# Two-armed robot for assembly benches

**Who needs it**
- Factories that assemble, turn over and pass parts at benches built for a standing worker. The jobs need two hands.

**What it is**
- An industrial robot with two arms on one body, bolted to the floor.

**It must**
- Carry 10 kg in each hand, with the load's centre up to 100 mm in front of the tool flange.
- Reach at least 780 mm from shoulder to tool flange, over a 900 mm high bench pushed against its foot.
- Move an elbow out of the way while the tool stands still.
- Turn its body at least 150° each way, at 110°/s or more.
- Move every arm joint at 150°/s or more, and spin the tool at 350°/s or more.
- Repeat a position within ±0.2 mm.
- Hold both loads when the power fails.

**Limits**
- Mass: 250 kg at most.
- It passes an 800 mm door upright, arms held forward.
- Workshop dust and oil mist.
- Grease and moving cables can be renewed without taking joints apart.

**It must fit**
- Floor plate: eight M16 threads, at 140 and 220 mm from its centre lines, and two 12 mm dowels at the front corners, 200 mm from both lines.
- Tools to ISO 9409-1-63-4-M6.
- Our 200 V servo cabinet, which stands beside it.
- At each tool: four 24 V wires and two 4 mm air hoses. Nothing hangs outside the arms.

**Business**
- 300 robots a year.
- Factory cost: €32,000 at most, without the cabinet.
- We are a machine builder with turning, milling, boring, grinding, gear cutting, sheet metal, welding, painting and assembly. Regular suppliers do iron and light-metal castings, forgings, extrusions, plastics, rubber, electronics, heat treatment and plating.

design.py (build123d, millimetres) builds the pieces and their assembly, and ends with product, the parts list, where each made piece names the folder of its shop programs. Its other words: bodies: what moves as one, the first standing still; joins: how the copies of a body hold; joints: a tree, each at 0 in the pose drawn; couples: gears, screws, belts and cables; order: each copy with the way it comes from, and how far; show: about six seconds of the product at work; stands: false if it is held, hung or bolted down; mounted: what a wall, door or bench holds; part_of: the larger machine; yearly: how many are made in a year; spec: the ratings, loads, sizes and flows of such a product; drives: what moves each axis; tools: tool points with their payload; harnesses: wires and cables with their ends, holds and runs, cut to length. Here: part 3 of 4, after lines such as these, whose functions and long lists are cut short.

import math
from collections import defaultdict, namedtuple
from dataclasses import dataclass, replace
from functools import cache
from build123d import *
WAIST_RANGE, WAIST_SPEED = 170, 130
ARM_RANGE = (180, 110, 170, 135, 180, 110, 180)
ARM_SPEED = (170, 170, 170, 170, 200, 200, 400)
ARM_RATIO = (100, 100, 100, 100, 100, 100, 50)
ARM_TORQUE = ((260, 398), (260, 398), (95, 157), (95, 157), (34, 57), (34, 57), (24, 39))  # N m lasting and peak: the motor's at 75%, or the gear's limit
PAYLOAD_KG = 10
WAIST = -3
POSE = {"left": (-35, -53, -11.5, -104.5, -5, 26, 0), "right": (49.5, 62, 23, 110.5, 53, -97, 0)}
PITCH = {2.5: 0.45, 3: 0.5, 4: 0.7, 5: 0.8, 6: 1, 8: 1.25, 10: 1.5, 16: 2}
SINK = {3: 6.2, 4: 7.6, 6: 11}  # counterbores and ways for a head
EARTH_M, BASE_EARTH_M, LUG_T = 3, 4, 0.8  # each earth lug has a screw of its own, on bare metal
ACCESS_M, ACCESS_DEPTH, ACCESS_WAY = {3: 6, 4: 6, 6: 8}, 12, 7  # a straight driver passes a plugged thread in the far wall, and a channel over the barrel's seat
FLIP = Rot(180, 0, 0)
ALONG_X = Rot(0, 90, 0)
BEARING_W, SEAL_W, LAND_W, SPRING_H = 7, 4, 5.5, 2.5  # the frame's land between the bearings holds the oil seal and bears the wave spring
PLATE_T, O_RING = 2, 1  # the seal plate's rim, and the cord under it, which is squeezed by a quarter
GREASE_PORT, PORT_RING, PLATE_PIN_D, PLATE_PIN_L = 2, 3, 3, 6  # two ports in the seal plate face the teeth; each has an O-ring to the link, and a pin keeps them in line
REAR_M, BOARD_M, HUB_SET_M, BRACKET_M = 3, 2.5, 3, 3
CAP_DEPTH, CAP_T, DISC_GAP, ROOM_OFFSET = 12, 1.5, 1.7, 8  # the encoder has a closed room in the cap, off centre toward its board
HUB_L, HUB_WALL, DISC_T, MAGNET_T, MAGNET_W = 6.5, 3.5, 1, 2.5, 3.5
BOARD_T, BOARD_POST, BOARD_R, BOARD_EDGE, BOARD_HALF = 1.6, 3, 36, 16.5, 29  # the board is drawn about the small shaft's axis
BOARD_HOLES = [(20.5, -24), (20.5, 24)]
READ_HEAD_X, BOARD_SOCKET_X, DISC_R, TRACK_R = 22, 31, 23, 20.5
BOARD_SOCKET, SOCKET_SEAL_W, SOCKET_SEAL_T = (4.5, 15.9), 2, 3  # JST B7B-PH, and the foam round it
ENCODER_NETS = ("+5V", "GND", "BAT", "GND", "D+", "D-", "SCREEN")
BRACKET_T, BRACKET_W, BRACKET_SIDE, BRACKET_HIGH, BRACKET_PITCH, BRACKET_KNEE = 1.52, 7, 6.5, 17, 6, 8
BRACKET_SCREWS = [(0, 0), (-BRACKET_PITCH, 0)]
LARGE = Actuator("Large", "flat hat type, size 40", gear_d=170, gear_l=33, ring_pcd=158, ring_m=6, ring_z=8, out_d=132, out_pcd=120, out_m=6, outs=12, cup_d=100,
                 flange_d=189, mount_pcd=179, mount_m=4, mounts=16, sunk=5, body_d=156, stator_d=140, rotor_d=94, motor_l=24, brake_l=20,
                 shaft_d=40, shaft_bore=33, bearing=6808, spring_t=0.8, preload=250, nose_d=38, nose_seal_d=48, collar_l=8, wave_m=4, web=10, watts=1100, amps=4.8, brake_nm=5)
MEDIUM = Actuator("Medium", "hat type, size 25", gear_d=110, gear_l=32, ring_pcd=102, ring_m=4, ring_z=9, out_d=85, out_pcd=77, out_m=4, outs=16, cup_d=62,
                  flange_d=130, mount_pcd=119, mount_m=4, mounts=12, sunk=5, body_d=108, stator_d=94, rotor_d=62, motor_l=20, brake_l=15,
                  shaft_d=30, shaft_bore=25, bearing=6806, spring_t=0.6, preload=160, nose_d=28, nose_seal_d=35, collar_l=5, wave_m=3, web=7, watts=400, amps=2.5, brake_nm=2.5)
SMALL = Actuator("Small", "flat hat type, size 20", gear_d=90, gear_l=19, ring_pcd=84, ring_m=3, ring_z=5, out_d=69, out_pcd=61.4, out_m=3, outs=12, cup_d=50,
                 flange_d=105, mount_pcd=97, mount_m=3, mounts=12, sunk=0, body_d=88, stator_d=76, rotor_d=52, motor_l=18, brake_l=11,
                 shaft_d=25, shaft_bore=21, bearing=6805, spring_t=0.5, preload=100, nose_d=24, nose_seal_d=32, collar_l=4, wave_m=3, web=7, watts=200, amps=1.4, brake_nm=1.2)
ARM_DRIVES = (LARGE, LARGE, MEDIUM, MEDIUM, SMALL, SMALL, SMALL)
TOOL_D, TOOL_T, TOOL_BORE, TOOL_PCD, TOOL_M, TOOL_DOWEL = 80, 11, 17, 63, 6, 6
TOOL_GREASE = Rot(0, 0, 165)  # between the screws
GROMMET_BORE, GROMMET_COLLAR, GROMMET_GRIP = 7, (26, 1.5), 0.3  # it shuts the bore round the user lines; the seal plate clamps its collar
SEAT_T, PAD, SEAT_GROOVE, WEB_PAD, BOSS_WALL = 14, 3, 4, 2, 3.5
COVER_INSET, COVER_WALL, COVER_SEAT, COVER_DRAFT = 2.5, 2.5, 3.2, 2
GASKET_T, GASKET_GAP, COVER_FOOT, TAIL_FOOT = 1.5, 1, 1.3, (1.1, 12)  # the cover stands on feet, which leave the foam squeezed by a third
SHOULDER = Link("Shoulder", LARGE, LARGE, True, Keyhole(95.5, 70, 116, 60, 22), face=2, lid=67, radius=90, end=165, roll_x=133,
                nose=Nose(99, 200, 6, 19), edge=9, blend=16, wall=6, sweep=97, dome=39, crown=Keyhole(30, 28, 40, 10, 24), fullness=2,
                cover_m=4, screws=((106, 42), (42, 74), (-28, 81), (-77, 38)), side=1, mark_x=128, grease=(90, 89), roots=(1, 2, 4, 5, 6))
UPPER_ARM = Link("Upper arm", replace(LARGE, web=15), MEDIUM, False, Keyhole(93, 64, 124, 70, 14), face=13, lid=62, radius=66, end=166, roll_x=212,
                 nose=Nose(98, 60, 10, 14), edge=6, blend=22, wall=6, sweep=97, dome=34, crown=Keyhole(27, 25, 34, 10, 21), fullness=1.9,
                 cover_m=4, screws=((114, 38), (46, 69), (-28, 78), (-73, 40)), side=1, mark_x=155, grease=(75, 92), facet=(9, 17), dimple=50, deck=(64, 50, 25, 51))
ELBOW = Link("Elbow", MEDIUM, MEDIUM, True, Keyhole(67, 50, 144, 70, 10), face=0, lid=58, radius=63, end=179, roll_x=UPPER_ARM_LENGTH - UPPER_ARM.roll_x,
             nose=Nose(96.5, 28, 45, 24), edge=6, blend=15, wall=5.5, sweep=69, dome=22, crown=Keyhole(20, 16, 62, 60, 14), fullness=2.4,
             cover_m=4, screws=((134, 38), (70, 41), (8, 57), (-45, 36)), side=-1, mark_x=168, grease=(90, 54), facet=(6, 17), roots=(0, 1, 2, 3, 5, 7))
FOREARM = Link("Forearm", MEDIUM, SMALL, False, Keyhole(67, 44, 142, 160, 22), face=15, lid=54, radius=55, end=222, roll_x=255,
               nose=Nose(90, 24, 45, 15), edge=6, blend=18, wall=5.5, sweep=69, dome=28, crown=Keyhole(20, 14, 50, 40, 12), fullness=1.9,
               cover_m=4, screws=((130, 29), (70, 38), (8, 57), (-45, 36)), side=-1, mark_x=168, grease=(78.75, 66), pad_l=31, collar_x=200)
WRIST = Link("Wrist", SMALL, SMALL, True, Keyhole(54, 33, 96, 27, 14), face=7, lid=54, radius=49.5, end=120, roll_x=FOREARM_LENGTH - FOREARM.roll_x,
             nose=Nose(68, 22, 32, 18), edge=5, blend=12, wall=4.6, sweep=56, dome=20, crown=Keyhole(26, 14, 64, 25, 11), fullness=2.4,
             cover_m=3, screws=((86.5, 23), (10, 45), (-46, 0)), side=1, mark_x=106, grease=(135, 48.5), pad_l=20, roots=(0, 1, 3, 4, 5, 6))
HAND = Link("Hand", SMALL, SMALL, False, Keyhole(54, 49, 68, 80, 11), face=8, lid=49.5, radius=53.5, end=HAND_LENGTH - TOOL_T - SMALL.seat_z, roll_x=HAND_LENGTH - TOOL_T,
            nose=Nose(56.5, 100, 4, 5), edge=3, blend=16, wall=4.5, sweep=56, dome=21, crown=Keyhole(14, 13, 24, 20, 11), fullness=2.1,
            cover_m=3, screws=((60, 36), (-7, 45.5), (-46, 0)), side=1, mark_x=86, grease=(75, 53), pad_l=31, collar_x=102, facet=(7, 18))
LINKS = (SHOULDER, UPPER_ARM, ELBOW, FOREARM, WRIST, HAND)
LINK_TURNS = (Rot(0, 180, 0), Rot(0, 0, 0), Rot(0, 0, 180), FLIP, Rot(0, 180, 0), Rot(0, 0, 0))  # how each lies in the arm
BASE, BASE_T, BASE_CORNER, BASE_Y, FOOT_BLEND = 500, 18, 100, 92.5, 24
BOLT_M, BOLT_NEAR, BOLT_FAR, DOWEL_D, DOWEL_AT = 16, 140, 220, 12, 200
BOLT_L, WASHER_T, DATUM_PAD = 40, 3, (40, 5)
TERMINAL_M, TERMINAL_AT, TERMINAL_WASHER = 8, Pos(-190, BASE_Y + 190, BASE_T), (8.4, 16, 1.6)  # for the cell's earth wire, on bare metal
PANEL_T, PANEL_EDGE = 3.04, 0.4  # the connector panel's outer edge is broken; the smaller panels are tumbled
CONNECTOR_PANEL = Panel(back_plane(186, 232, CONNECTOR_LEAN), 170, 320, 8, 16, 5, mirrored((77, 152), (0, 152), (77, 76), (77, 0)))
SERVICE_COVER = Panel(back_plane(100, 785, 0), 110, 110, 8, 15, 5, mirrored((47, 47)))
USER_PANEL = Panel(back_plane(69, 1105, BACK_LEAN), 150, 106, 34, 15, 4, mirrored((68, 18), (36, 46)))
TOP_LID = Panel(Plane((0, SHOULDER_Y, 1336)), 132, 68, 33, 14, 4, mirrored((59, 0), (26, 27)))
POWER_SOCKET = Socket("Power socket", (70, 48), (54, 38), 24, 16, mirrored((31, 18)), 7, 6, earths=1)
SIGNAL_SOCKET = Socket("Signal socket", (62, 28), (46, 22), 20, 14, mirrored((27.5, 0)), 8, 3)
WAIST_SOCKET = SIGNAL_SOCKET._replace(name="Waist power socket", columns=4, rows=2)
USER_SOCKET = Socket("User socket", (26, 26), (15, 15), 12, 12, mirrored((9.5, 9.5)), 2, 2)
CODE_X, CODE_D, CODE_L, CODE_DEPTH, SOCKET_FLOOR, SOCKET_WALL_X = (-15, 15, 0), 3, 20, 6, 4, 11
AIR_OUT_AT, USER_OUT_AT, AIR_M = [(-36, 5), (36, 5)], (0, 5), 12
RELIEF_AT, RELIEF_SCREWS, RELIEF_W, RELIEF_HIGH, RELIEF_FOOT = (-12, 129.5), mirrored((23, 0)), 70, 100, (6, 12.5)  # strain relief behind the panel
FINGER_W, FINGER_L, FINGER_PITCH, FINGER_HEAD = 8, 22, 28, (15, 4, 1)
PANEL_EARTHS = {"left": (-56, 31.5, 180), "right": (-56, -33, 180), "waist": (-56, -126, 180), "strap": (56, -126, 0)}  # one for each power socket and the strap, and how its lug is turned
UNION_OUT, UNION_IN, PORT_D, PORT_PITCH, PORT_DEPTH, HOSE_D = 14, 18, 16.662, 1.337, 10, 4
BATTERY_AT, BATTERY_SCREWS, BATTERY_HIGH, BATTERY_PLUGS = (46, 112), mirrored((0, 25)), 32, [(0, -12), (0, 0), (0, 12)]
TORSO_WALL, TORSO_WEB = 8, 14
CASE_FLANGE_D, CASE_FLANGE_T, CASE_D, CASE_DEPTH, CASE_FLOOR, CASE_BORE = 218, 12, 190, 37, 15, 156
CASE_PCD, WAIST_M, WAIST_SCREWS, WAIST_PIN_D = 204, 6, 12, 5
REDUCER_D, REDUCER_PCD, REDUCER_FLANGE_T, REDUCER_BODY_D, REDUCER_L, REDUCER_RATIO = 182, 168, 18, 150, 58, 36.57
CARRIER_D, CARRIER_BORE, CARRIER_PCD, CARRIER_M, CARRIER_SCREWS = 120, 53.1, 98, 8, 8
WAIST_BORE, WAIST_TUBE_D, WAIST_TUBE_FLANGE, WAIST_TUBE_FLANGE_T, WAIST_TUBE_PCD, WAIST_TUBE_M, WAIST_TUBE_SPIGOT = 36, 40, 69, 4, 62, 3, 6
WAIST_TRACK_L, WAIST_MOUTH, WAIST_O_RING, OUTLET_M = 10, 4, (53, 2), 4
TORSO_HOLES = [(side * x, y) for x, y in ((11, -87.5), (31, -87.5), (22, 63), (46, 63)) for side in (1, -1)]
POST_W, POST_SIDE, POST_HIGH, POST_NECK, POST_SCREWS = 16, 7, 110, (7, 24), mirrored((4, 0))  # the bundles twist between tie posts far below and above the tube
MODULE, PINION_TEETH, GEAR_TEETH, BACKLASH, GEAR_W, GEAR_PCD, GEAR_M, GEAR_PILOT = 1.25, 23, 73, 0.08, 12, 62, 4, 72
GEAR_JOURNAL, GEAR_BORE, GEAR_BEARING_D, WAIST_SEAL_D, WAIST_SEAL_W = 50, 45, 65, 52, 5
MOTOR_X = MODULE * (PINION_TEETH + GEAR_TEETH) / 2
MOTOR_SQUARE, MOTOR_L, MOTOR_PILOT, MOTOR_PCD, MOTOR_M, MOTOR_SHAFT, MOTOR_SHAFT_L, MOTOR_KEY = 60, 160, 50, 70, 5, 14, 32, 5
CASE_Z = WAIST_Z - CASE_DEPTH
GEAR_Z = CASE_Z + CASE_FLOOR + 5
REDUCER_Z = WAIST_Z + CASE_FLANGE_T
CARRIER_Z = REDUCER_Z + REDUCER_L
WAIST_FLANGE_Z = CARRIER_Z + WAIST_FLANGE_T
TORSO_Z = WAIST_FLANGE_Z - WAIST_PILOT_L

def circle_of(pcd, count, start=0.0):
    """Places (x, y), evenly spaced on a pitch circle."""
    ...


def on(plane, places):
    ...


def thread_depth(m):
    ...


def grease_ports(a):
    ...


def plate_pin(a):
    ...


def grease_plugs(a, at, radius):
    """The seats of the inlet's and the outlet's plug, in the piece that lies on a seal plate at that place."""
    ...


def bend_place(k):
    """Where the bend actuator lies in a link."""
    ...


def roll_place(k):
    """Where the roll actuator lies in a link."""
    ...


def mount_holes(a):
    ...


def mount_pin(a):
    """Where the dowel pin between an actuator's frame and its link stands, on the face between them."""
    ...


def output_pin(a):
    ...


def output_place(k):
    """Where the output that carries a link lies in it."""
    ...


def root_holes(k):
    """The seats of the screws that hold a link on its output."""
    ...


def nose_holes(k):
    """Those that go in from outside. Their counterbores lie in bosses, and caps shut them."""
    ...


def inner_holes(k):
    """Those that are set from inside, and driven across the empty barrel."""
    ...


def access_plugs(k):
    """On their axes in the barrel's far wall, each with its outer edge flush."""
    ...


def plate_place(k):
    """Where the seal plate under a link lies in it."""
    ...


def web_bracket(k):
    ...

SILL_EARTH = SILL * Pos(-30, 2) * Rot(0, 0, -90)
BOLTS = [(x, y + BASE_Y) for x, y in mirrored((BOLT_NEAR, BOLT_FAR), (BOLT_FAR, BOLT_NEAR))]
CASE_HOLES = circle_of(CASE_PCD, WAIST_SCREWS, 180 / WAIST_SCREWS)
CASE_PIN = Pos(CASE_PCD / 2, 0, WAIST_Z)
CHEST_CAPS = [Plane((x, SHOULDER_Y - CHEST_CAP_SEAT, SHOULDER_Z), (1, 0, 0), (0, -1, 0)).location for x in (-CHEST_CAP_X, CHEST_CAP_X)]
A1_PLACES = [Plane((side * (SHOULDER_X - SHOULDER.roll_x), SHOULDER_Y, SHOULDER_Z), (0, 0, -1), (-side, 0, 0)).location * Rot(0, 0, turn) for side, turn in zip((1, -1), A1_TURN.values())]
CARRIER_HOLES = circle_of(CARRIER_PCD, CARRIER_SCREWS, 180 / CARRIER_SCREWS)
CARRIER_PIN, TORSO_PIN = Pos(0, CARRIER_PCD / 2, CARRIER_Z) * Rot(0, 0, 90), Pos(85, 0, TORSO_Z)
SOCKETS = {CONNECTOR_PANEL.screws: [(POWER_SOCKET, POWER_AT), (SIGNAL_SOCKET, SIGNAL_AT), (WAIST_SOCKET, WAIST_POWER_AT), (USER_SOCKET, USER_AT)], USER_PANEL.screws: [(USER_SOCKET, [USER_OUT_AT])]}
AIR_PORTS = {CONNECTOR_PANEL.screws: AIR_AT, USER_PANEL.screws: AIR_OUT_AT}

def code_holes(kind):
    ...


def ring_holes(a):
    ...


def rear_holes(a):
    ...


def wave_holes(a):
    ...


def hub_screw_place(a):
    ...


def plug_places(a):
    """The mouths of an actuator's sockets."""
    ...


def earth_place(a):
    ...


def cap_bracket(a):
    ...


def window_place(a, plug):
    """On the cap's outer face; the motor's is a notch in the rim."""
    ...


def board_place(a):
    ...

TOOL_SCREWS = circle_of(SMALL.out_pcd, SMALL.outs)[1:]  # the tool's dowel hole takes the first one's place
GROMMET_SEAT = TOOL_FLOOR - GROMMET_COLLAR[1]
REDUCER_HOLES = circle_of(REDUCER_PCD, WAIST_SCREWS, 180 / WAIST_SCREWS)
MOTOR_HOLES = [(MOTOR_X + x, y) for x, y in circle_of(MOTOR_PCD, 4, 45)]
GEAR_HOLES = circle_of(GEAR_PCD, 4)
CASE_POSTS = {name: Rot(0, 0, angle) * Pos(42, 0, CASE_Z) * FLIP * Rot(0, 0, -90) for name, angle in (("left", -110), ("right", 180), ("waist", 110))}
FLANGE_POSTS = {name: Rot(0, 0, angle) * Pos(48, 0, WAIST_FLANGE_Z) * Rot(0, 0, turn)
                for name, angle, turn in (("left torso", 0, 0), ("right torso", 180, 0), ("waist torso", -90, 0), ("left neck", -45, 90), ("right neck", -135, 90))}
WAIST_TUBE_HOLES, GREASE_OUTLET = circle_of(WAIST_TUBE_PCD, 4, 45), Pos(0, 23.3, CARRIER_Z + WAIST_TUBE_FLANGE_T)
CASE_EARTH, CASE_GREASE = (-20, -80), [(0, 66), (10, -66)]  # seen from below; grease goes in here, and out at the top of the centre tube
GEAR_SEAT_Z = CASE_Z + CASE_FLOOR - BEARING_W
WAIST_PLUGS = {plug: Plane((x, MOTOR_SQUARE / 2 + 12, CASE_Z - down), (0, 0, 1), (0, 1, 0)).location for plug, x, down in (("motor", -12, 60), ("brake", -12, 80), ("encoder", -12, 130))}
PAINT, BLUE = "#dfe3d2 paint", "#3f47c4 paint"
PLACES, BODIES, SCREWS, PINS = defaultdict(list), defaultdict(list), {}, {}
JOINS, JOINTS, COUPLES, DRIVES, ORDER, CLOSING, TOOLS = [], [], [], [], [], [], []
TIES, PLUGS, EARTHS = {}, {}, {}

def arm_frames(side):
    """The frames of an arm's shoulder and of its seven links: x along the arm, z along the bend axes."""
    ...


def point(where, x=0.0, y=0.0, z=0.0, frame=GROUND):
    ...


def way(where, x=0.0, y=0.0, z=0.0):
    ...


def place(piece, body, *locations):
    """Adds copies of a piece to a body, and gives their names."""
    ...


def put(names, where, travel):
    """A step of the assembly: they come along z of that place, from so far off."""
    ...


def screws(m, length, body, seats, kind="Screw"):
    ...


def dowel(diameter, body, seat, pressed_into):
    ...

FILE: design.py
def bracket(name, body, seat):
    (copy,) = place("Cable bracket", body, seat)
    TIES[name] = (copy, seat)
    return [put([copy], seat, 30), screws(BRACKET_M, 8, body, on(seat * Pos(0, 0, BRACKET_T), BRACKET_SCREWS))]


def tie_post(name, body, seat):
    (copy,) = place("Tie post", body, seat)
    TIES[name] = (copy, seat)
    return [put([copy], seat, 30), screws(BRACKET_M, 8, body, on(seat * Pos(0, 0, PANEL_T), POST_SCREWS))]


def earth(name, body, face, m=EARTH_M, length=6):
    """An earth screw; the lug under its head points along -x."""
    step = screws(m, length, body, [face * Pos(0, 0, LUG_T)])
    EARTHS[name] = (step["put"][0], face, m)
    return step


def plugs_in(piece, body, seats):
    return [put(place(piece, body, seat), seat, 15) for seat in seats]


def from_inside(step, seat, lift, out):
    """Screws that are lowered one by one through the cover's opening, along `out`, onto a driver that stands in their access hole."""
    return [{"put": [name], "path": [way(seat, z=lift), out]} for name in step["put"]]


def hinge(name, parent, child, where, **more):
    JOINTS.append({"name": name, "type": "hinge", "on": parent, "moves": child, "at": point(where), "axis": way(where, z=1), **more})


def build_actuator(name, axis, housing, fixed, moving, at, output_at, plate_at, with_bracket):
    """Builds one actuator aside, and puts it into its housing. Its frame lies at `at` on the fixed body, its output and seal plate on the moving one."""
    a, rotor = ARM_DRIVES[axis - 1], f"{name} rotor"

    def part(piece, body, z=0.0, base=at):
        return place(f"{a.name} {piece}", body, base * Pos(0, 0, z))[0]

    def bearing(z):
        return [part("bearing outer ring", fixed, z), part("bearing inner ring", rotor, z)]

    frame, stator, brake, cap, hat = (part(p, fixed) for p in ("frame", "stator", "brake body", "rear cap", "flexspline"))
    shaft, yoke, magnets, square, lining, wave = (part(p, rotor) for p in ("shaft", "yoke", "rotor", "brake hub", "brake disc", "wave generator"))
    hub, slits, poles = (part(p, rotor) for p in ("disc hub", "slit disc", "turn magnet"))
    spline, plate, tube = part("circular spline", moving, base=output_at), part("seal plate", moving, base=plate_at), part("cable tube", moving, base=output_at)
    (pin,), dust = place(f"Dowel pin {PLATE_PIN_D}x{PLATE_PIN_L}", moving, plate_at * plate_pin(a) * Pos(0, 0, PLATE_T - PLATE_PIN_L)), part("dust seal", fixed, a.encoder_z - SEAL_W)
    (foam,) = place("Socket seal", fixed, at * window_place(a, "encoder") * Pos(0, 0, -CAP_T - SOCKET_SEAL_T))
    o_ring, nose_seal = part("O-ring", moving, PLATE_T + 0.375 * O_RING, output_at), part("front seal", moving, -a.nose_seal_z - SEAL_W, output_at * FLIP)
    front, rear, seal = bearing(a.hub_z), bearing(a.yoke_z - BEARING_W), part("oil seal", fixed, a.land_z)
    (board,) = place("Encoder board", fixed, at * board_place(a))
    head = part("read head", fixed, BOARD_T, at * board_place(a) * Pos(READ_HEAD_X, 0))
    set_at = at * hub_screw_place(a)
    tie = bracket(name, fixed, at * cap_bracket(a)) if with_bracket else []
    lead = [earth(name, fixed, at * earth_place(a))] if axis % 2 else []
    ring_l, rear_l, wave_l = {LARGE: (35, 40, 10), MEDIUM: (30, 35, 8), SMALL: (20, 30, 6)}[a]
    steps = [
        {"put": [frame]}, put([seal], at, -30),
        {"group": f"{name} shaft", "steps": [{"put": [shaft]}, put(front, at, a.length)]},  # pressed by its inner ring, with the shaft's collar on the anvil
        put([f"@{name} shaft"], at, -a.length),  # the frame, warmed to 80 C, takes the outer ring without force; a thin sleeve on its tail leads the shaft through the seal's lip
        put([part("wave spring", fixed)], at, a.length), put(rear, at, a.length), put([stator], at, 40),
        {"group": f"{name} rotor", "steps": [{"put": [yoke]}, put([magnets], at, -30)]}, put([f"@{name} rotor"], at, a.length),
        put([brake, lining, square], at, 50), put([dust], at, 20),
        put([hub], at, 20), put(place("Set screw M3x4", rotor, set_at), set_at, 8), put([slits], at, 10), put([poles], at, 10),
        {"group": f"{name} encoder", "steps": [{"put": [board]}, put([head], at, 10)]}, put([f"@{name} encoder"], at * board_place(a) * ALONG_X, a.body_d / 2),
        screws(BOARD_M, 6, fixed, on(at * board_place(a) * Pos(0, 0, BOARD_T), BOARD_HOLES)),
        {"group": f"{name} rear cap", "steps": [{"put": [cap]}, put([foam], at, -20)]}, put([f"@{name} rear cap"], at, 20),
        screws(REAR_M, rear_l, fixed, on(at * Pos(0, 0, a.length), rear_holes(a))), *tie, *lead,
        put([hat, spline, wave], at, -30),
        screws(a.ring_m, ring_l, fixed, on(at * Pos(0, 0, a.ring_z) * FLIP, ring_holes(a)), "Painted screw" if a is SMALL else "Screw"),
        screws(a.wave_m, wave_l, rotor, on(at * Pos(0, 0, a.wave_z - 3) * FLIP, wave_holes(a))),
        put([tube], at, -a.length - 5), put([o_ring], at, -20),
        {"group": f"{name} seal plate", "steps": [{"put": [plate]}, put([nose_seal], at, 10), put([pin], at, -10)]}, put([f"@{name} seal plate"], at, -20),
        put(place("Port O-ring", moving, *on(plate_at * Pos(0, 0, 0.375 * O_RING), grease_ports(a))), at, -10),
        dowel(a.pin_d, moving, output_at * output_pin(a) * FLIP, spline)]  # jacked in from a bridge on the two threads beside it, so that no force crosses the bearing
    JOINS.extend([[stator, frame, "glue"], [seal, frame, "press"], [yoke, shaft, "press"], [magnets, yoke, "glue"], [slits, hub, "glue"], [poles, hub, "glue"], [head, board, "solder"],
                  [nose_seal, plate, "press"], [pin, plate, "press"], [dust, brake, "press"], [foam, cap, "glue"],
                  [front[0], frame, "press"], [front[1], shaft, "press"], [rear[1], shaft, "press"]])
    ORDER.extend([dowel(a.pin_d, fixed, at * mount_pin(a), housing), {"group": name, "steps": steps}, put([f"@{name}"], at, -a.length - 40),
                  screws(a.mount_m, 16 if a.sunk else 20, fixed, on(at * Pos(0, 0, a.gear_l + a.sunk) * FLIP, mount_holes(a)), "Screw" if a.sunk else "Painted screw")])
    hinge(rotor, fixed, rotor, at)
    turn = math.copysign(1, Vector(JOINTS[-1]["axis"]).dot(Vector(JOINTS[-2]["axis"])))
    COUPLES.append({"follows": rotor, "drive": name, "ratio": turn * (ARM_RATIO[axis - 1] + 1), "between": [wave, spline], "unit": True})
    DRIVES.append({"joint": name, "by": [stator, magnets], "rated": ARM_TORQUE[axis - 1][0], "peak": ARM_TORQUE[axis - 1][1], "speed": ARM_SPEED[axis - 1], "brake": True})
    PLUGS[name] = {"motor": (stator, at * plug_places(a)["motor"]), "brake": (brake, at * plug_places(a)["brake"]), "board": board, "at": at}

def build_arm(side):
    frames = arm_frames(side)
    bodies = ["torso"] + [f"{side} {k.name.lower()}" for k in LINKS] + [f"{side} flange"]
    link_at = [frames[i + 1] * turn for i, turn in enumerate(LINK_TURNS)]
    flange_at = frames[7] * Plane((-TOOL_T, 0, 0), (0, 0, 1), (-1, 0, 0)).location
    housing, at = "Torso-1", Rot(0, 0, WAIST) * A1_PLACES[side == "right"]
    for axis, a in enumerate(ARM_DRIVES, 1):
        name, fixed, body, angle = f"{side} A{axis}", bodies[axis - 1], bodies[axis], POSE[side][axis - 1]
        hinge(name, fixed, body, frames[axis] if axis % 2 == 0 else Location(at.position, (frames[axis] * ALONG_X).orientation), range=[-ARM_RANGE[axis - 1] - angle, ARM_RANGE[axis - 1] - angle])
        if axis == 7:
            build_actuator(name, axis, housing, fixed, body, at, flange_at, flange_at * TOOL_GREASE, False)
            flange = place("Tool flange", body, flange_at)
            seats = on(flange_at * Pos(0, 0, -a.web) * FLIP, TOOL_SCREWS)
            steps = [{"put": flange}, put(place("Tool grommet", body, flange_at), flange_at, 20), *plugs_in("Grease plug M5x6", body, grease_plugs(a, flange_at * TOOL_GREASE, TOOL_D / 2))]
            ORDER.extend([{"group": body, "steps": steps}, put([f"@{body}"], flange_at, -20), screws(a.out_m, 12, body, seats)])
            ORDER.extend(earth(f"{side} A{n}", bodies[n - 1], PLUGS[f"{side} A{n}"]["at"] * earth_place(ARM_DRIVES[n - 1])) for n in (2, 4, 6))  # with the arm's harness
            TOOLS.append({"on": flange[0], "at": point(frames[7]), "payload_kg": PAYLOAD_KG})
            return
        k, here = LINKS[axis - 1], link_at[axis - 1]
        output_at, plate_at = here * output_place(k), here * plate_place(k)
        build_actuator(name, axis, housing, fixed, body, at, output_at, plate_at, axis in (1, 2, 4, 6))
        length = k.driver.web + (10 if a is LARGE else 5)
        (housing,) = place(f"{k.name} link", body, here)
        ORDER.extend([put([housing], output_at, -a.seat_z - 20), screws(a.out_m, length, body, [here * seat for seat in (nose_holes if k.holds_bend else root_holes)(k)]),
                      *plugs_in("Painted grease plug M5x6", body, grease_plugs(k.driver, plate_at, k.grease[1]))])
        if k.holds_bend:
            seats = [here * seat for seat in inner_holes(k)]
            ORDER.extend(from_inside(screws(a.out_m, length, body, seats), seats[0], length + 22, way(here, z=120)))
            ORDER.extend(plugs_in(f"Access plug M{ACCESS_M[a.out_m]}x6", body, [here * seat for seat in access_plugs(k)]))
            heads = [here * seat * Pos(0, 0, max(a.out_m, SEAT_GROOVE)) for seat in nose_holes(k)]
            caps = place(f"Screw cap M{a.out_m}", body, *heads)
            ORDER.append(put(caps, heads[0], k.room_end - k.paddle.radius))
            JOINS.extend([cap, housing, "press"] for cap in caps)
        else:
            ORDER.extend(bracket(f"{name} out", body, here * web_bracket(k)))
        lid = here * Pos(0, 0, k.lid + GASKET_GAP)
        CLOSING.extend([put(place(f"{k.name} gasket", body, here * Pos(0, 0, k.lid)), lid, 40), put(place(f"{k.name} cover", body, lid), lid, 50),
                        screws(k.cover_m, 2 * k.cover_m + 4, body, on(lid * Pos(0, 0, COVER_SEAT), k.screw_places))])
        at = here * (bend_place(k) if k.holds_bend else roll_place(k))


def build_waist():
    origin, turn, beside = Location(), Rot(0, 0, WAIST), Pos(MOTOR_X, 0, 0)
    (pedestal,), (case,), (reducer,) = (place(piece, "base", origin) for piece in ("Pedestal", "Gear case", "Reducer case"))
    (motor,), (shaft,), (pinion,) = place("Waist motor", "base", beside), place("Waist motor shaft", "waist rotor", beside), place("Pinion", "waist rotor", beside)
    (gear,), (sleeve,), (carrier,) = place("Centre gear", "waist input", origin), place("Reducer input", "waist input", origin), place("Reducer carrier", "torso", turn)
    (outer,), (inner,) = place("Waist bearing outer ring", "base", Pos(0, 0, GEAR_SEAT_Z)), place("Waist bearing inner ring", "waist input", Pos(0, 0, GEAR_SEAT_Z))
    (seal,) = place("Waist oil seal", "base", Pos(0, 0, GEAR_SEAT_Z - 1) * FLIP)
    shaft_end = beside * Pos(0, 0, CASE_Z + MOTOR_SHAFT_L + 0.5)
    JOINS.extend([[seal, case, "press"], [outer, case, "press"], [inner, gear, "press"]])
    drive = [
        {"put": [case]}, put([seal], origin, 60),
        {"group": "waist motor", "steps": [{"put": [motor, shaft]}, put([pinion], origin, 40), put(place("Pinion washer", "waist rotor", shaft_end), origin, 10),
                                           screws(MOTOR_M, 12, "waist rotor", [shaft_end * Pos(0, 0, 2)])]},
        put(["@waist motor"], origin, -60), screws(MOTOR_M, 16, "base", on(Pos(0, 0, CASE_Z - 7) * FLIP, MOTOR_HOLES)),
        {"group": "waist reducer", "steps": [{"put": [reducer, carrier, sleeve]}, put([gear], origin, -20), screws(GEAR_M, 16, "waist input", on(Pos(0, 0, GEAR_Z) * FLIP, GEAR_HOLES)),
                                             put([outer, inner], origin, -20)]},  # pressed by its inner ring, with a split anvil between the gear and the reducer
        put(["@waist reducer"], origin, 80),  # the gear case, warmed to 80 C, takes the outer ring without force
        screws(WAIST_M, 30, "base", on(Pos(0, 0, REDUCER_Z + REDUCER_FLANGE_T), REDUCER_HOLES))]
    drive += [put(place("Waist O-ring", "torso", Pos(0, 0, CARRIER_Z - 0.9 * WAIST_O_RING[1])), origin, 10), put(place("Waist cable tube", "torso", turn), origin, 120),
              screws(WAIST_TUBE_M, 10, "torso", on(turn * Pos(0, 0, CARRIER_Z + WAIST_TUBE_FLANGE_T), WAIST_TUBE_HOLES)), put(place("Grease plug M4x6", "torso", turn * GREASE_OUTLET), origin, 10)]
    for name, seat in CASE_POSTS.items():
        drive += tie_post(f"{name} base", "base", seat)
    drive += [earth("waist", "base", Pos(0, 0, CASE_Z) * FLIP * Pos(*CASE_EARTH) * Rot(0, 0, -90)), put(place("Grease plug M5x6", "base", *on(Pos(0, 0, CASE_Z) * FLIP, CASE_GREASE)), origin, -10)]
    (torso,), (flange,) = place("Torso", "torso", turn), place("Waist flange", "torso", turn)
    caps = place("Chest cap", "torso", *[turn * cap for cap in CHEST_CAPS])
    JOINS.extend([cap, torso, "glue"] for cap in caps)
    ORDER.extend([
        {"put": [pedestal]}, put(place("Floor washer", "base", *on(Pos(0, 0, BASE_T), BOLTS)), origin, 10), screws(BOLT_M, BOLT_L, "base", on(Pos(0, 0, BASE_T + WASHER_T), BOLTS), "Painted screw"),
        put(place("Earth washer", "base", TERMINAL_AT), origin, 10), screws(TERMINAL_M, 16, "base", [TERMINAL_AT * Pos(0, 0, TERMINAL_WASHER[2])], "Earth screw"),
        dowel(WAIST_PIN_D, "base", CASE_PIN, pedestal), {"group": "waist drive", "steps": drive}, put(["@waist drive"], origin, MOTOR_L + CASE_DEPTH + 10), screws(WAIST_M, 20, "base", on(Pos(0, 0, REDUCER_Z), CASE_HOLES)),
        dowel(WAIST_PIN_D, "torso", turn * CARRIER_PIN, carrier), put([flange], origin, 20), screws(CARRIER_M, 25, "torso", on(turn * Pos(0, 0, WAIST_FLANGE_Z), CARRIER_HOLES)),
        *[step for name, seat in FLANGE_POSTS.items() for step in tie_post(name, "torso", turn * seat)],
        dowel(WAIST_PIN_D, "torso", turn * TORSO_PIN, flange), put([torso], origin, POST_HIGH + 100), screws(CARRIER_M, 25, "torso", on(turn * Pos(0, 0, TORSO_Z + TORSO_WEB), TORSO_HOLES))])
    SCREWS[f"Painted screw M{BOLT_M}x{BOLT_L}"]["hosted"] = True
    CLOSING.extend([put(caps, turn * CHEST_CAPS[0], 20), earth("pedestal", "base", SILL_EARTH, BASE_EARTH_M, 8)])
    hinge("waist", "base", "torso", Pos(0, 0, REDUCER_Z), range=[-WAIST_RANGE - WAIST, WAIST_RANGE - WAIST])
    hinge("waist input", "base", "waist input", Pos(0, 0, GEAR_Z))
    hinge("waist rotor", "base", "waist rotor", Pos(MOTOR_X, 0, CASE_Z))
    COUPLES.extend([{"follows": "waist input", "drive": "waist", "ratio": -REDUCER_RATIO, "between": [sleeve, carrier], "unit": True},
                    {"follows": "waist rotor", "drive": "waist input", "ratio": -GEAR_TEETH / PINION_TEETH, "between": [pinion, gear]}])
    DRIVES.append({"joint": "waist", "by": [motor, shaft], "rated": 175, "peak": 600, "speed": WAIST_SPEED, "brake": True})  # 1.91 and 6.69 N m through 116 : 1
    PLUGS["waist"] = {plug: (motor, beside * mouth) for plug, mouth in WAIST_PLUGS.items()}


def build_panel(piece, panel, body, turn):
    """Fits a panel with its sockets and air unions, and screws it on."""
    at = turn * panel.plane.location
    outside, steps = at * Pos(0, 0, PANEL_T), [{"put": place(piece, body, at)}]
    for kind, places in SOCKETS.get(panel.screws, []):
        spots = on(outside, places)
        sockets, keys = place(kind.name, body, *spots), place("Coding key", body, *[spot * hole for spot, hole in zip(spots, code_holes(kind))])
        JOINS.extend([key, socket, "press"] for key, socket in zip(keys, sockets))
        steps += [put(sockets, at, 30), screws(3, 6, body, [seat for spot in spots for seat in on(spot * Pos(0, 0, 3), kind.screws)])] + [put(keys, at, 30)] * bool(keys)
    if ports := AIR_PORTS.get(panel.screws):
        steps += [put(place("Air union", body, *on(outside, ports)), at, 30), put(place("Union nut", body, *[spot * Rot(180, 0, 30) for spot in on(at, ports)]), at, -30),
                  put(place("Port plug", body, *on(outside * Pos(0, 0, UNION_OUT + 3), ports)), at, 20)]
    if panel is CONNECTOR_PANEL:
        inside = at * Pos(*BATTERY_AT) * FLIP
        steps += [put(place("Battery", body, inside), inside, 20), screws(3, 6, body, on(inside * Pos(0, 0, 3), BATTERY_SCREWS))]
        inside = at * Pos(*RELIEF_AT) * FLIP
        steps += [put(place("Strain relief", body, inside), inside, 20), screws(3, 6, body, on(inside * Pos(0, 0, PANEL_T), RELIEF_SCREWS))]
        steps += [earth(f"{name} panel", body, at * Pos(u, v) * FLIP * Rot(0, 0, angle), BASE_EARTH_M, 5) for name, (u, v, angle) in PANEL_EARTHS.items()]
    CLOSING.extend([{"group": piece, "steps": steps}, put([f"@{piece}"], at, 45)] if len(steps) > 1 else [put(steps[0]["put"], at, 45)])
    CLOSING.append(screws(panel.m, 2 * panel.m + 2, body, on(outside, panel.screws), "Painted screw"))


build_waist()
build_arm("left")
build_arm("right")
build_panel("Connector panel", CONNECTOR_PANEL, "base", Location())
build_panel("Service cover", SERVICE_COVER, "base", Location())
build_panel("User panel", USER_PANEL, "torso", Rot(0, 0, WAIST))
build_panel("Top lid", TOP_LID, "torso", Rot(0, 0, WAIST))


# ================================================================ wiring
# The controller stands in a cabinet of its own; every rail and driver is there, and reaches the robot at the connector panel.
#   Motor power   200 V, one inverter an axis: 4.8 A (A1, A2), 2.5 A (A3, A4), 1.4 A (A5 to A7), 4.4 A (waist); three times that for seconds.
#                 U, V, W and earth from a power socket (one an arm, one for the waist) to each stator's plug.
#                 The cabinet's breaker and each inverter's current limit protect them.
#   Earth         each axis's earth wire goes to a lug on its actuator, which bonds that link, and on to the stator: 0.07 ohm to A7.
#                 Each power socket has an earth contact of its own, wired to the connector panel, and a strap bonds the panel to the pedestal.
#                 The cell's earth wire goes to the terminal on the foot, which stays when all plugs are off.
#   Brakes        24 V, one output of 0.5 A an axis, two wires each from the same sockets. Without current they hold.
#   Encoders      5 V 0.3 A from the three signal sockets, looped from board to board; a screened RS-485 pair from each board to its own input.
#                 Each screen has its own contact in every plug, from the cabinet to the board, where a screw bonds it to the actuator. The boards filter their supplies.
#   Back-up       3.6 V from the battery behind the panel, looped likewise. It feeds the turn counters only: 7 uA a board, four years in all.
#   User lines    24 V 1 A: four wires and two 4 mm hoses to each tool flange and to the torso's panel.
#   Stop circuit  the buttons on the cabinet and the pendant open the contactors before the inverters, and drop all brakes.
# Each arm's harness plugs into its base harness in the torso's neck, behind the user panel.
# The roll actuators get their leads on the bench. A1's plug into the base harness in the neck, the others into the arm's harness under the link's cover.
TIE_X, POST_TIE_Z, BUNDLE_COVER = -9, POST_HIGH - 15, "braid"
PHASES, BRAKE_POLES, USER_COLOURS = {"U": "red", "V": "white", "W": "blue"}, {"+": "yellow", "-": "brown"}, ("brown", "blue", "black", "white")
MOTOR_WIRE, WAIST_AMPS, BRAKE_AMPS, PAIR_D = {LARGE: "AWG20", MEDIUM: "AWG22", SMALL: "AWG24"}, 4.4, 0.5, 1.8
EARTH_WIRE, SOCKET_EARTH_WIRE, STRAP_WIRE = "AWG18", "AWG16", "AWG14"
# The plug pairs in the neck are unlike, and those of the arm's harness pass A1's cable tube. They lie along x in two stacks, with A1's on top.
NECK_PLUGS = {"Large motors": "Mini-Fit 2x2", "Medium motors": "Micro-Fit 2x4", "Small motors": "Micro-Fit 2x6", "hose a": "fitting", "hose b": "fitting",
              "user lines": "DF11 4", "brakes": "DF11 12", "signals": "DF11 22"}
NECK_PLUGS_X, NECK_STACKS, NECK_PLUGS_Z, NECK_PLUG_PITCH = 62, ((-54, range(2, 7)), (-76, (2, 3, 4, 0, 1))), 1070, 11
LEAD_KINDS = {"power": "Micro-Fit 2x3", "signal": "DF11 8"}
# Where the fitter leads the bundle through the chest and each link, from the base outward. Before A1, A5 and A7 it has a long free bow or a loop, which shares the turn.
CHEST_LEAD = [(25, -40, 1130), (14, -45, 1200), (10, -70, 1232), (8, -95, 1215)]
HAND_LOOP = [(Rot(0, 0, -angle) * Pos(33, 0, 40)).position for angle in range(50, 276, 45)]
LEADS = {SHOULDER: [(113, 0, 18), (100, 0, 55)], UPPER_ARM: [(90, 0, 64), (111, 0, 20)], ELBOW: [(118, 0, 12), (82, 0, 50)],
         FOREARM: [(75, 0, 60), (106, 0, 25), (133, 0, -24), (165, 0, -10)], WRIST: [(83, 0, 16), (66, 0, 50)], HAND: [(38, -12, 48), *HAND_LOOP, (35, 32, 41), (58, 18, 38), (65, 4, 14)]}
# Where the power plug and the signal plug of a roll actuator's leads lie, with the leads leaving along x, and where its power lead forks.
LEAD_PLUGS = {UPPER_ARM: (Pos(80, -17, 70), Pos(88, 15, 70)), FOREARM: (Pos(85, -20, 45) * Rot(0, 0, -20), Pos(85, 20, 45) * Rot(0, 0, 20)),
              HAND: (Pos(52, -9, 45) * Rot(0, 0, -30) * Rot(0, 25, 0), Pos(50, 6, 49) * Rot(0, 0, 20) * Rot(0, 15, 0))}
LEAD_FORKS = {UPPER_ARM: (107, -18, 44), FOREARM: (158, -25, 8), HAND: (64, -24, 24)}
# Under these covers the bundle lies in a loop of this radius, which takes up the turn of A4 and A6.
LOOPS = {FOREARM: 24, HAND: 20}
# Cut lengths: of the trunk up to each hold; to each axis's motor, brake, encoder and earth lug; to the plugs of a roll actuator's leads, and on to the fork or tie;
# from each socket of the connector panel, and from the power sockets to their earth lugs; and to each plug in the neck, from the base and from the arm.
TRUNK = {"base": 500, "torso": 360, "A2": 520, "A2 out": 235, "A4": 345, "A4 out": 325, "A6": 415, "A6 out": 265, "grommet": 390, "tool": 12, "outlets": 190, "strap": 200}
BRANCHES = {"A1": (75, 100, 100, 135), "A2": (75, 100, 100, 135), "A3": (30, 60, 105, 80), "A4": (55, 70, 70, 85), "A5": (35, 32, 120, 42), "A6": (45, 60, 60, 65),
            "A7": (12, 32, 78, 48), "waist": (100, 90, 120, 130)}
TO_LEADS = {"A1": (110, 110, 90, 105), "A3": (31, 40, 35), "A5": (70, 70, 80), "A7": (27, 26, 24)}
TAILS = {"left": (140, 240, 135, 160, 180, 145), "right": (180, 245, 135, 165, 180, 120), "waist": (290, 285, 135, 185, 195, 105)}
EARTH_TAILS = {"left": 55, "right": 55, "waist": 46}
NECK_TAILS = {"torso": (100, 105, 115, 125, 135, 115, 125, 130), "neck": (42, 55, 65, 80, 90, 65, 70, 80)}
HARNESSES = []
# The contacts of one axis at one end of a harness: U, V, W and earth; the brake's two; the encoder's supplies; its data pair and screen.
Contacts = namedtuple("Contacts", "motor brake supply data")


def pins(end, first, count):
    return [f"{end}.{first + n}" for n in range(count)]


def panel_contacts(axis):
    return Contacts(pins("power", 6 * axis - 5, 4), pins("power", 6 * axis - 1, 2), pins("signal", 1, 2) + pins("battery", 1, 2), pins("signal", 3 * axis, 3))


def neck_contacts(axis):
    """Of A2 to A7."""
    a = ARM_DRIVES[axis - 1]
    return Contacts(pins(f"{a.name} motors", 4 * (axis - ARM_DRIVES.index(a, 1)) - 3, 4), pins("brakes", 2 * axis - 3, 2), pins("signals", 1, 4), pins("signals", 3 * axis - 1, 3))


def lead_contacts(label):
    return Contacts(pins(f"{label} power", 1, 4), pins(f"{label} power", 5, 2), pins(f"{label} signal", 1, 4), pins(f"{label} signal", 5, 3))


def actuator_contacts(label):
    return Contacts(pins(f"{label} motor", 1, 3) + pins(f"{label} earth", 1, 1), pins(f"{label} brake", 1, 2), pins(f"{label} encoder", 1, 4), pins(f"{label} encoder", 5, 3))


def socket_end(kind, count):
    """The contacts on the back of a panel socket."""
    back, pitch, columns, rows = PLACES[kind.name][count - 1] * Pos(0, 0, -kind.back), 2.5 if kind is USER_SOCKET else 4, kind.columns, kind.rows
    places = {str(n + 1): point(back, (n % columns - (columns - 1) / 2) * pitch, (n // columns - (rows - 1) / 2) * pitch) for n in range(columns * rows + kind.earths)}
    keyed = {"keyed": f"coding key in hole {count}"} if code_holes(kind) else {}
    return {"on": f"{kind.name}-{count}", "by": "solder", "at": point(back), "out": way(back, z=-1), "pins": places, **keyed}


def hose_end(count):
    union = PLACES["Air union"][count - 1]
    return {"on": f"Air union-{count}", "by": "fitting", "at": point(union, z=-UNION_IN), "out": way(union, z=-1)}


def plug_end(copy, mouth, by):
    return {"on": copy, "by": by, "at": point(mouth), "out": way(mouth, z=1), "row": way(mouth, y=1), "keyed": "each reaches its own socket only"}


def lug_end(name):
    screw, face, m = EARTHS[name]
    return {"on": screw, "by": f"ring M{m}", "at": point(face), "out": way(face, x=-1), "row": way(face, z=1)}


def plug_pair(name, by, body, where, first, second):
    """Joins two harnesses in line; the first one's wires leave along z of that place."""
    for harness, other, out in ((first, second, 1), (second, first, -1)):
        harness["ends"][name] = {"body": body, "by": by, "at": point(where), "out": way(where, z=out), "row": way(where, y=1), "mates": f"{other['name']}.{name}",
                                 "keyed": "each reaches its own mate only"}


def tie(name, high=BRACKET_HIGH, aside=0.0):
    copy, seat = TIES[name]
    return {"tie": copy, "at": point(seat, TIE_X, aside, high), "along": way(seat, x=1)}


def upright_tie(name):
    copy, seat = TIES[name]
    return {"tie": copy, "at": point(seat, z=POST_TIE_Z), "along": [0, 0, 1]}


def new_harness(name, after):
    HARNESSES.append({"name": name, "after": after, "ends": {}, "holds": {}, "runs": [], "wires": [], "cables": []})
    return HARNESSES[-1]


def wire_earth(harness, start, end, size):
    harness["wires"].append(["PE", start, end, f"{size} PTFE flex green-yellow"])


def wire_power(harness, label, size, amps, source, goal):
    """Motor, earth and brake of one axis; at the actuator, the earth goes on from the lug to the stator."""
    nets = {f"{label} {phase}": colour for phase, colour in PHASES.items()}
    harness["wires"] += [[net, start, end, f"{size} PTFE flex {colour}", amps] for (net, colour), start, end in zip(nets.items(), source.motor, goal.motor)]
    wire_earth(harness, goal.motor[3], source.motor[3], EARTH_WIRE)
    if goal == actuator_contacts(label):
        wire_earth(harness, goal.motor[3], f"{label} motor.4", size)
    harness["wires"] += [[f"{label} brake{pole}", start, end, f"AWG28 PTFE flex {colour}", BRAKE_AMPS] for (pole, colour), start, end in zip(BRAKE_POLES.items(), source.brake, goal.brake)]


def wire_encoder(harness, supply, source, goal):
    """An encoder's data pair with its screen's drain wire, and its supplies from the contacts before it."""
    if supply != goal.supply:
        harness["wires"] += [[net, start, end, f"AWG28 PTFE flex {colour}", 0.3] for net, start, end, colour in zip(ENCODER_NETS, supply, goal.supply, ("red", "black", "orange", "grey"))]
    (start, first), (end, last) = (contacts.data[0].split(".") for contacts in (source, goal))
    harness["cables"].append({"kind": "2x0.08 screened twisted pair robot cable", "d": PAIR_D, "from": start, "to": end,
                              "cores": [[ENCODER_NETS[4 + n], str(int(first) + n), str(int(last) + n), colour, 0.05] for n, colour in enumerate(("violet", "white", "grey"))]})


def wire_user_lines(harness, sources, goals):
    """From and to three ends: the wires' and the two hoses'."""
    harness["wires"] += [[f"USER {n}", f"{sources[0]}.{n}", f"{goals[0]}.{n}", f"AWG28 PTFE flex {colour}", 1] for n, colour in enumerate(USER_COLOURS, 1)]
    harness["cables"] += [{"kind": "PU hose", "d": HOSE_D, "from": start, "to": end} for start, end in zip(sources[1:], goals[1:])]


def wire_base(name, index, power):
    """From the connector panel up the pedestal and through the waist's tube, where the three bundles lie side by side, to a post in the torso."""
    harness, relief, battery = new_harness(f"{name.capitalize()} base", "Torso-1"), PLACES["Strain relief"][0], PLACES["Battery"][0]
    harness["ends"] |= {"power": power, "signal": socket_end(SIGNAL_SOCKET, index + 1), "user": socket_end(USER_SOCKET, index + 1), "air a": hose_end(2 * index + 1),
                        "air b": hose_end(2 * index + 2), "battery": plug_end("Battery-1", battery * Pos(*BATTERY_PLUGS[index], BATTERY_HIGH), "JST PH 2")}
    harness["holds"] |= {"fan": {"tie": "Strain relief-1", "at": point(relief, FINGER_PITCH * (index - 1), FINGER_L / 2 + 2, RELIEF_HIGH + 7), "along": way(relief, y=-1)},
                         "base": upright_tie(f"{name} base"), "torso": tie(f"{name} torso", POST_HIGH)}
    harness["runs"] += [{"via": [end, length, "fan"], **({"cover": "ties"} if end in ("power", "signal") else {})} for end, length in zip(harness["ends"], TAILS[name])]
    tube = [point(Rot(0, 0, -45 - 120 * index), WAIST_BORE / 4, 0, z) for z in (CASE_Z - 10, REDUCER_Z, WAIST_FLANGE_Z)]
    harness["runs"] += [{"via": ["fan", TRUNK["base"], "base"], "cover": "spiral"}, {"via": ["base", TRUNK["torso"], *tube, "torso"], "cover": BUNDLE_COVER}]
    harness["ends"]["panel earth"] = lug_end(f"{name} panel")
    harness["runs"].append(["power", EARTH_TAILS[name], "panel earth"])
    wire_earth(harness, f"power.{len(power['pins'])}", "panel earth.1", SOCKET_EARTH_WIRE)
    return harness


def actuator_ends(side, axis):
    """The ends on an actuator, each with its run from the length on; the earth wire rises clear of the cable tube."""
    a, label, plugs = ARM_DRIVES[axis - 1], f"A{axis}", PLUGS[f"{side} A{axis}"]
    ends = {"motor": plug_end(*plugs["motor"], "Micro-Fit 2x2"), "brake": plug_end(*plugs["brake"], "JST PH 2"),
            "encoder": {"board": plugs["board"], "ref": "J1", "keyed": "each reaches its own socket only"}, "earth": lug_end(f"{side} {label}")}
    rise = point(plugs["at"] * earth_place(a), -0.55 * a.bracket_r, 0.2 * a.bracket_r, 12)
    return [(f"{label} {name}", end, [length] + [rise] * (name == "earth")) for (name, end), length in zip(ends.items(), BRANCHES[label])]


def branch_to_actuator(harness, side, axis, aside=0.0):
    """From a tie on the actuator's own bracket; a thin bundle lies nearer to its bar."""
    label = f"A{axis}"
    harness["holds"][label] = tie(f"{side} {label}", aside=aside)
    for name, end, run in actuator_ends(side, axis):
        harness["ends"][name] = end
        harness["runs"].append([label, *run, name])


def wire_leads(side, axis, body, spots, mate, hold, fork=None):
    """A roll actuator's power lead and signal lead, and their plugs at those spots, which branch from a hold of the mate. Without a fork, both are tied to its bracket."""
    a, label = ARM_DRIVES[axis - 1], f"A{axis}"
    title, after, lengths = f"{side.capitalize()} {label}", EARTHS[f"{side} {label}"][0], TO_LEADS[label]
    power, signal = [new_harness(f"{title} {kind} lead", after) for kind in LEAD_KINDS] if fork else [new_harness(f"{title} leads", after)] * 2
    for lead, (kind, by), spot, length in zip((power, signal), LEAD_KINDS.items(), spots, lengths):
        plug_pair(f"{label} {kind}", by, body, spot, lead, mate)
        mate["runs"].append([hold, length, f"{label} {kind}"])
    power["runs"] += [{"via": [f"{label} {kind}", length, "fork" if fork else label], "cover": "sleeve"} for kind, length in zip(LEAD_KINDS, lengths[2:])]
    if fork:
        power["holds"]["fork"] = {"at": point(fork), "along": way(Location(), *(spots[0].position - fork.position).normalized())}
        for name, end, run in actuator_ends(side, axis):
            lead, start = (signal, f"{label} signal") if "board" in end else (power, "fork")
            lead["ends"][name] = end
            lead["runs"].append([start, run[0], name])
    else:
        branch_to_actuator(power, side, axis, BRACKET_SIDE / 2)
    wire_power(power, label, MOTOR_WIRE[a], a.amps, lead_contacts(label), actuator_contacts(label))
    wire_encoder(signal, lead_contacts(label).supply, lead_contacts(label), actuator_contacts(label))


def wire_arm(side, index):
    base = wire_base(side, index, socket_end(POWER_SOCKET, index + 1))
    arm = new_harness(f"{side.capitalize()} arm", EARTHS[f"{side} A6"][0])  # it is drawn in from the torso through the open links, with its plugs on
    out, turn, neck_lines = (-1) ** index, Rot(0, 0, WAIST), ("user lines", "hose a", "hose b")
    spots = [turn * Pos(out * NECK_PLUGS_X, y, NECK_PLUGS_Z - n * NECK_PLUG_PITCH) * Rot(0, -out * 90, 0) for y, levels in NECK_STACKS for n in levels]
    arm["holds"]["neck"] = upright_tie(f"{side} neck")
    for n, (name, by) in enumerate(NECK_PLUGS.items()):
        plug_pair(name, by, "torso", spots[n], arm, base)
        for harness, hold in ((base, "torso"), (arm, "neck")):
            harness["runs"].append([hold, NECK_TAILS[hold][n], name])
    trunk, supply = ["neck", *[point(turn, out * x, y, z) for x, y, z in CHEST_LEAD]], neck_contacts(2).supply

    def reach(goal, cover=BUNDLE_COVER):
        via = [trunk[0], TRUNK[goal], *trunk[1:], goal]
        arm["runs"].append({"via": via, "cover": cover} if cover else via)
        trunk[:] = [goal]

    for axis, a in enumerate(ARM_DRIVES, 1):
        label, at = f"A{axis}", PLUGS[f"{side} A{axis}"]["at"]
        neck, goal = lead_contacts(label) if axis == 1 else neck_contacts(axis), (lead_contacts if axis % 2 else actuator_contacts)(label)
        if axis == 1:
            wire_leads(side, axis, "torso", spots[-2:], base, "torso")
        elif axis % 2:
            k = LINKS[axis - 2]
            link = PLACES[f"{k.name} link"][index]
            wire_leads(side, axis, f"{side} {k.name.lower()}", [link * spot * ALONG_X for spot in LEAD_PLUGS[k]], arm, trunk[0], link * Pos(*LEAD_FORKS[k]))
        else:
            reach(label)
            branch_to_actuator(arm, side, axis)
        wire_power(base, label, MOTOR_WIRE[a], a.amps, panel_contacts(axis), neck)
        wire_encoder(base, {1: panel_contacts(1), 2: lead_contacts("A1")}.get(axis, neck).supply, panel_contacts(axis), neck)
        if axis > 1:
            wire_power(arm, label, MOTOR_WIRE[a], a.amps, neck, goal)
            wire_encoder(arm, supply, neck, goal)
            supply = goal.supply
        trunk += [point(at, z=a.length - 5), point(at, z=5)]
        if f"{side} {label} out" in TIES:
            arm["holds"][f"{label} out"] = tie(f"{side} {label} out")
            if r := LOOPS.get(LINKS[axis - 1]):
                centre = TIES[f"{side} {label} out"][1] * Pos(-a.out_pcd / 2 - 0.7 * r, 0.5 * r, BRACKET_HIGH)
                trunk += [point(centre * Rot(0, 0, angle), r) for angle in (30, 105, 180, 255)]
            reach(f"{label} out")
        if axis < 7:
            trunk += [point(PLACES[f"{LINKS[axis - 1].name} link"][index], *spot) for spot in LEADS[LINKS[axis - 1]]]
    flange = PLACES["Tool flange"][index]
    arm["holds"]["grommet"] = {"by": f"Tool grommet-{index + 1}", "at": point(flange, z=GROMMET_SEAT), "along": way(flange, z=1)}  # silicone fills the gaps between the lines
    arm["ends"]["tool"] = {"by": "open", "body": f"{side} flange", "at": point(flange, z=GROMMET_SEAT - TRUNK["tool"]), "out": way(flange, z=1),
                           "fitted_in_place": True}  # wires and hoses go on 220 mm with bare ends, and get the tool's connectors there
    reach("grommet", cover=None)
    reach("tool", cover=None)
    wire_user_lines(base, ("user", "air a", "air b"), neck_lines)
    wire_user_lines(arm, neck_lines, ["tool"] * 3)


def wire_waist():
    harness = wire_base("waist", 2, socket_end(WAIST_SOCKET, 1))
    plugs = {f"waist {plug}": plug_end(*PLUGS["waist"][plug], by) for plug, by in (("motor", "Micro-Fit 2x2"), ("brake", "JST PH 2"), ("encoder", "JST PH 7"))}
    outlets = {"user out": socket_end(USER_SOCKET, 4), "air a out": hose_end(7), "air b out": hose_end(8)}
    plugs["waist earth"] = lug_end("waist")
    harness["ends"] |= plugs | outlets
    harness["runs"] += [["torso", TRUNK["outlets"], end] for end in outlets] + [["base", length, end] for end, length in zip(plugs, BRANCHES["waist"])]
    wire_power(harness, "waist", MOTOR_WIRE[LARGE], WAIST_AMPS, panel_contacts(1), actuator_contacts("waist"))
    wire_encoder(harness, panel_contacts(1).supply, panel_contacts(1), actuator_contacts("waist"))
    wire_user_lines(harness, ("user", "air a", "air b"), list(outlets))


def wire_strap():
    strap = new_harness("Earth strap", EARTHS["pedestal"][0])
    strap["ends"] |= {"pedestal": lug_end("pedestal"), "panel": lug_end("strap panel")}
    strap["runs"].append(["pedestal", TRUNK["strap"], "panel"])
    wire_earth(strap, "pedestal.1", "panel.1", STRAP_WIRE)


wire_arm("left", 0)
wire_arm("right", 1)
wire_waist()
wire_strap()


# ================================================================ pieces
def made(name, material, finish):
    return {name: {"folder": name.lower().replace(" ", "_"), "material": material, "finish": finish}}


def bought(name, what, material, finish, grams, threads=()):
    return {name: {"bought": what, "material": material, "finish": finish, "grams": grams, **({"threads": threads} if threads else {})}}

def thread(male, diameter, pitch, top, depth):
    return {"male": male, "d": diameter, "pitch": pitch, "from": [0, 0, top], "to": [0, 0, top - depth]}


def threads(seats, m, depth):
    return [{"male": False, "d": m, "pitch": PITCH[m], "from": point(seat, frame=Location()), "to": point(seat, z=-depth, frame=Location())} for seat in seats]


# Masses of such units in grams: flexspline with outer ring, circular spline, wave generator, stator, rotor, brake body, brake hub, brake disc, slit disc, bearing, wave spring.
GRAMS = {LARGE: (1300, 1300, 490, 1250, 75, 2300, 43, 45, 5, 33, 2.2), MEDIUM: (560, 560, 190, 470, 36, 830, 27, 18, 3, 24, 1.3), SMALL: (240, 220, 60, 260, 26, 410, 18, 13, 3, 21, 1)}


def actuator_pieces(a):
    n, (hat, spline, wave, stator, rotor, brake, square, lining, slits, bearing, spring) = a.name, GRAMS[a]
    gear = f"strain wave reducer, {a.gear}, with cross-roller bearing, lip seal and O-rings"
    motor = f"frameless servo motor {a.stator_d} x {a.motor_l}, epoxy-potted stator and magnet ring, 200 V {a.watts} W"
    holding = f"hollow spring-applied brake 24 V {a.brake_nm} N m, with square hub, floating disc and a seat for a seal"
    ball = f"ball bearing {a.bearing} ZZ, {a.shaft_d} x {a.bearing_d} x {BEARING_W}"
    return (made(f"{n} frame", "aluminium 6061-T6", PAINT) | made(f"{n} shaft", "alloy steel 42CrMo4", "steel") | made(f"{n} yoke", "steel C45", "steel")
            | made(f"{n} disc hub", "aluminium 6061-T6", "aluminium") | made(f"{n} rear cap", "aluminium 6061-T6", "aluminium") | made(f"{n} cable tube", "acetal (POM)", "white plastic")
            | made(f"{n} seal plate", "aluminium 6061-T6", "aluminium")
            | bought(f"{n} flexspline", gear, "steel", PAINT if a is SMALL else "steel", hat) | bought(f"{n} wave generator", gear, "steel", "steel", wave)
            | bought(f"{n} circular spline", gear, "steel", "steel", spline, threads(on(FLIP, circle_of(a.out_pcd, a.outs)), a.out_m, thread_depth(a.out_m)))
            | bought(f"{n} stator", motor, "steel", "copper", stator) | bought(f"{n} rotor", motor, "steel", "nickel", rotor)
            | bought(f"{n} brake body", holding, "steel", "blackened steel", brake, threads(on(board_place(a), BOARD_HOLES), BOARD_M, 6))
            | bought(f"{n} brake disc", holding, "steel", "brown plastic", lining) | bought(f"{n} brake hub", holding, "steel", "blackened steel", square)
            | bought(f"{n} slit disc", f"glass encoder disc {2 * (DISC_R + a.board_shift):g} x {a.tail_d + 2}, track radius {TRACK_R + a.board_shift:g}", "glass", "clear", slits)
            | bought(f"{n} read head", f"optical absolute encoder read head 17 bit, 3.3 V, masked for track radius {TRACK_R + a.board_shift:g}", "PBT-GF30", "black plastic", 1)
            | bought(f"{n} turn magnet", f"NdFeB ring magnet {a.tail_d + 2 + 2 * MAGNET_W:g} x {a.tail_d + 2} x {MAGNET_T}, two poles across its diameter", "steel", "nickel", round(a.tail_d / 4))
            | bought(f"{n} bearing outer ring", ball, "steel", "steel", round(0.7 * bearing)) | bought(f"{n} bearing inner ring", ball, "steel", "steel", round(0.3 * bearing))
            | {f"{n} wave spring": {"bought": f"wave washer for a bearing bore of {a.bearing_d}, {a.preload} N at {SPRING_H} mm", "material": "spring steel", "finish": "blackened steel",
                                    "grams": spring, "flexible": True}}
            | bought(f"Screw cap M{a.out_m}", f"ribbed cap for a counterbore of {SINK[a.out_m]} mm", "PP", "black plastic", 0.1)
            | bought(f"{n} O-ring", f"O-ring {a.o_ring_d} x {O_RING} NBR", "rubber NBR", "black rubber", 0.2)
            | bought(f"{n} front seal", f"radial shaft seal {a.nose_d} x {a.nose_seal_d} x {SEAL_W} NBR", "rubber NBR", "black rubber", 3)
            | bought(f"{n} dust seal", f"radial shaft seal {a.dust_track_d} x {a.dust_seal_d} x {SEAL_W} NBR, greased", "rubber NBR", "black rubber", 3)
            | bought(f"{n} oil seal", f"radial shaft seal {a.shaft_d} x {a.seal_d} x {SEAL_W} NBR", "rubber NBR", "black rubber", 3))


WAIST_REDUCER, WAIST_MOTOR = "hollow cycloidal reducer with main bearings and output seal, size 27C", "AC servo motor 200 V 600 W with 24 V brake, shaft seal and absolute encoder, 60 mm flange"
# The A356 castings are heat treated to T6 before they are milled, and 42CrMo4 comes quenched and tempered
PIECES = (
    made("Pedestal", "cast iron", PAINT) | made("Torso", "aluminium A356", PAINT) | made("Chest cap", "aluminium 6061-T6", PAINT)
    | made("Connector panel", "steel DC01", PAINT) | made("Service cover", "steel DC01", PAINT) | made("User panel", "steel DC01", PAINT) | made("Top lid", "steel DC01", PAINT)
    | made("Gear case", "aluminium 6061-T6", "aluminium") | made("Centre gear", "alloy steel 42CrMo4", "steel") | made("Pinion", "alloy steel 42CrMo4", "steel")
    | made("Waist cable tube", "steel C45", "steel") | made("Tool flange", "steel C45", "nickel") | made("Cable bracket", "steel DC01", "zinc steel") | made("Encoder board", "FR4", "green")
    | made("Strain relief", "mild steel S235", "zinc steel") | made("Tie post", "mild steel S235", "zinc steel") | made("Waist flange", "steel C45", "blackened steel")
    | made("Socket seal", "foam", "black rubber") | bought("Tool grommet", f"collared grommet for a hole of {TOOL_BORE}, bore {GROMMET_BORE}, NBR", "rubber NBR", "black rubber", 1.5)
    | bought("Reducer case", WAIST_REDUCER, "steel", "blackened steel", 3400)
    | bought("Reducer carrier", WAIST_REDUCER, "steel", "steel", 4700, threads(on(Pos(0, 0, CARRIER_Z), CARRIER_HOLES), CARRIER_M, thread_depth(CARRIER_M))
             + threads(on(Pos(0, 0, CARRIER_Z), WAIST_TUBE_HOLES), WAIST_TUBE_M, thread_depth(WAIST_TUBE_M)))
    | bought("Reducer input", WAIST_REDUCER, "steel", "steel", 400, threads(on(Pos(0, 0, GEAR_Z + GEAR_W - 2) * FLIP, GEAR_HOLES), GEAR_M, thread_depth(GEAR_M)))
    | bought("Waist motor", WAIST_MOTOR, "steel", "black paint", 2100)
    | bought("Waist motor shaft", WAIST_MOTOR, "steel", "steel", 100, threads([Pos(0, 0, CASE_Z + MOTOR_SHAFT_L)], MOTOR_M, 12))
    | bought("Waist bearing outer ring", "ball bearing 6810, 50 x 65 x 7", "steel", "steel", 36) | bought("Waist bearing inner ring", "ball bearing 6810, 50 x 65 x 7", "steel", "steel", 16)
    | bought("Waist oil seal", f"radial shaft seal {WAIST_TUBE_D} x {WAIST_SEAL_D} x {WAIST_SEAL_W} NBR", "rubber NBR", "black rubber", 6)
    | bought("Waist O-ring", "O-ring {} x {} NBR".format(*WAIST_O_RING), "rubber NBR", "black rubber", 0.7)
    | bought("Pinion washer", "shaft end washer 5.5 x 20 x 2", "steel", "blackened steel", 5)
    | bought("Power socket", "rectangular panel connector, 42 pins and a leading earth contact, 250 V 10 A, codable", "aluminium", "grey paint", 150)
    | bought("Signal socket", "rectangular panel connector, 24 signal pins, codable", "aluminium", "grey paint", 70)
    | bought("Waist power socket", "rectangular panel connector, 8 power pins, 250 V 16 A, with polarising wall", "aluminium", "grey paint", 70)
    | bought("Coding key", f"coding pin {CODE_D} x {CODE_L} for rectangular connectors", "PA6", "red plastic", 0.2)
    | bought("User socket", "round panel connector LF10WBRB-12", "zinc", "nickel", 15)  # four of its twelve contacts are wired
    | bought("Air union", "bulkhead union Rc3/8 to 4 mm hose", "brass", "nickel", 30, [thread(True, AIR_M, 1, 0, UNION_IN), thread(False, PORT_D, PORT_PITCH, UNION_OUT, PORT_DEPTH)])
    | bought("Port plug", "hexagon socket pipe plug R3/8", "brass", "nickel", 15, [thread(True, PORT_D, PORT_PITCH, 0, PORT_DEPTH)])  # plug and port taper 1 : 16
    | bought("Battery", "encoder back-up battery pack 3.6 V, primary lithium, with protection", "ABS", "black plastic", 45)
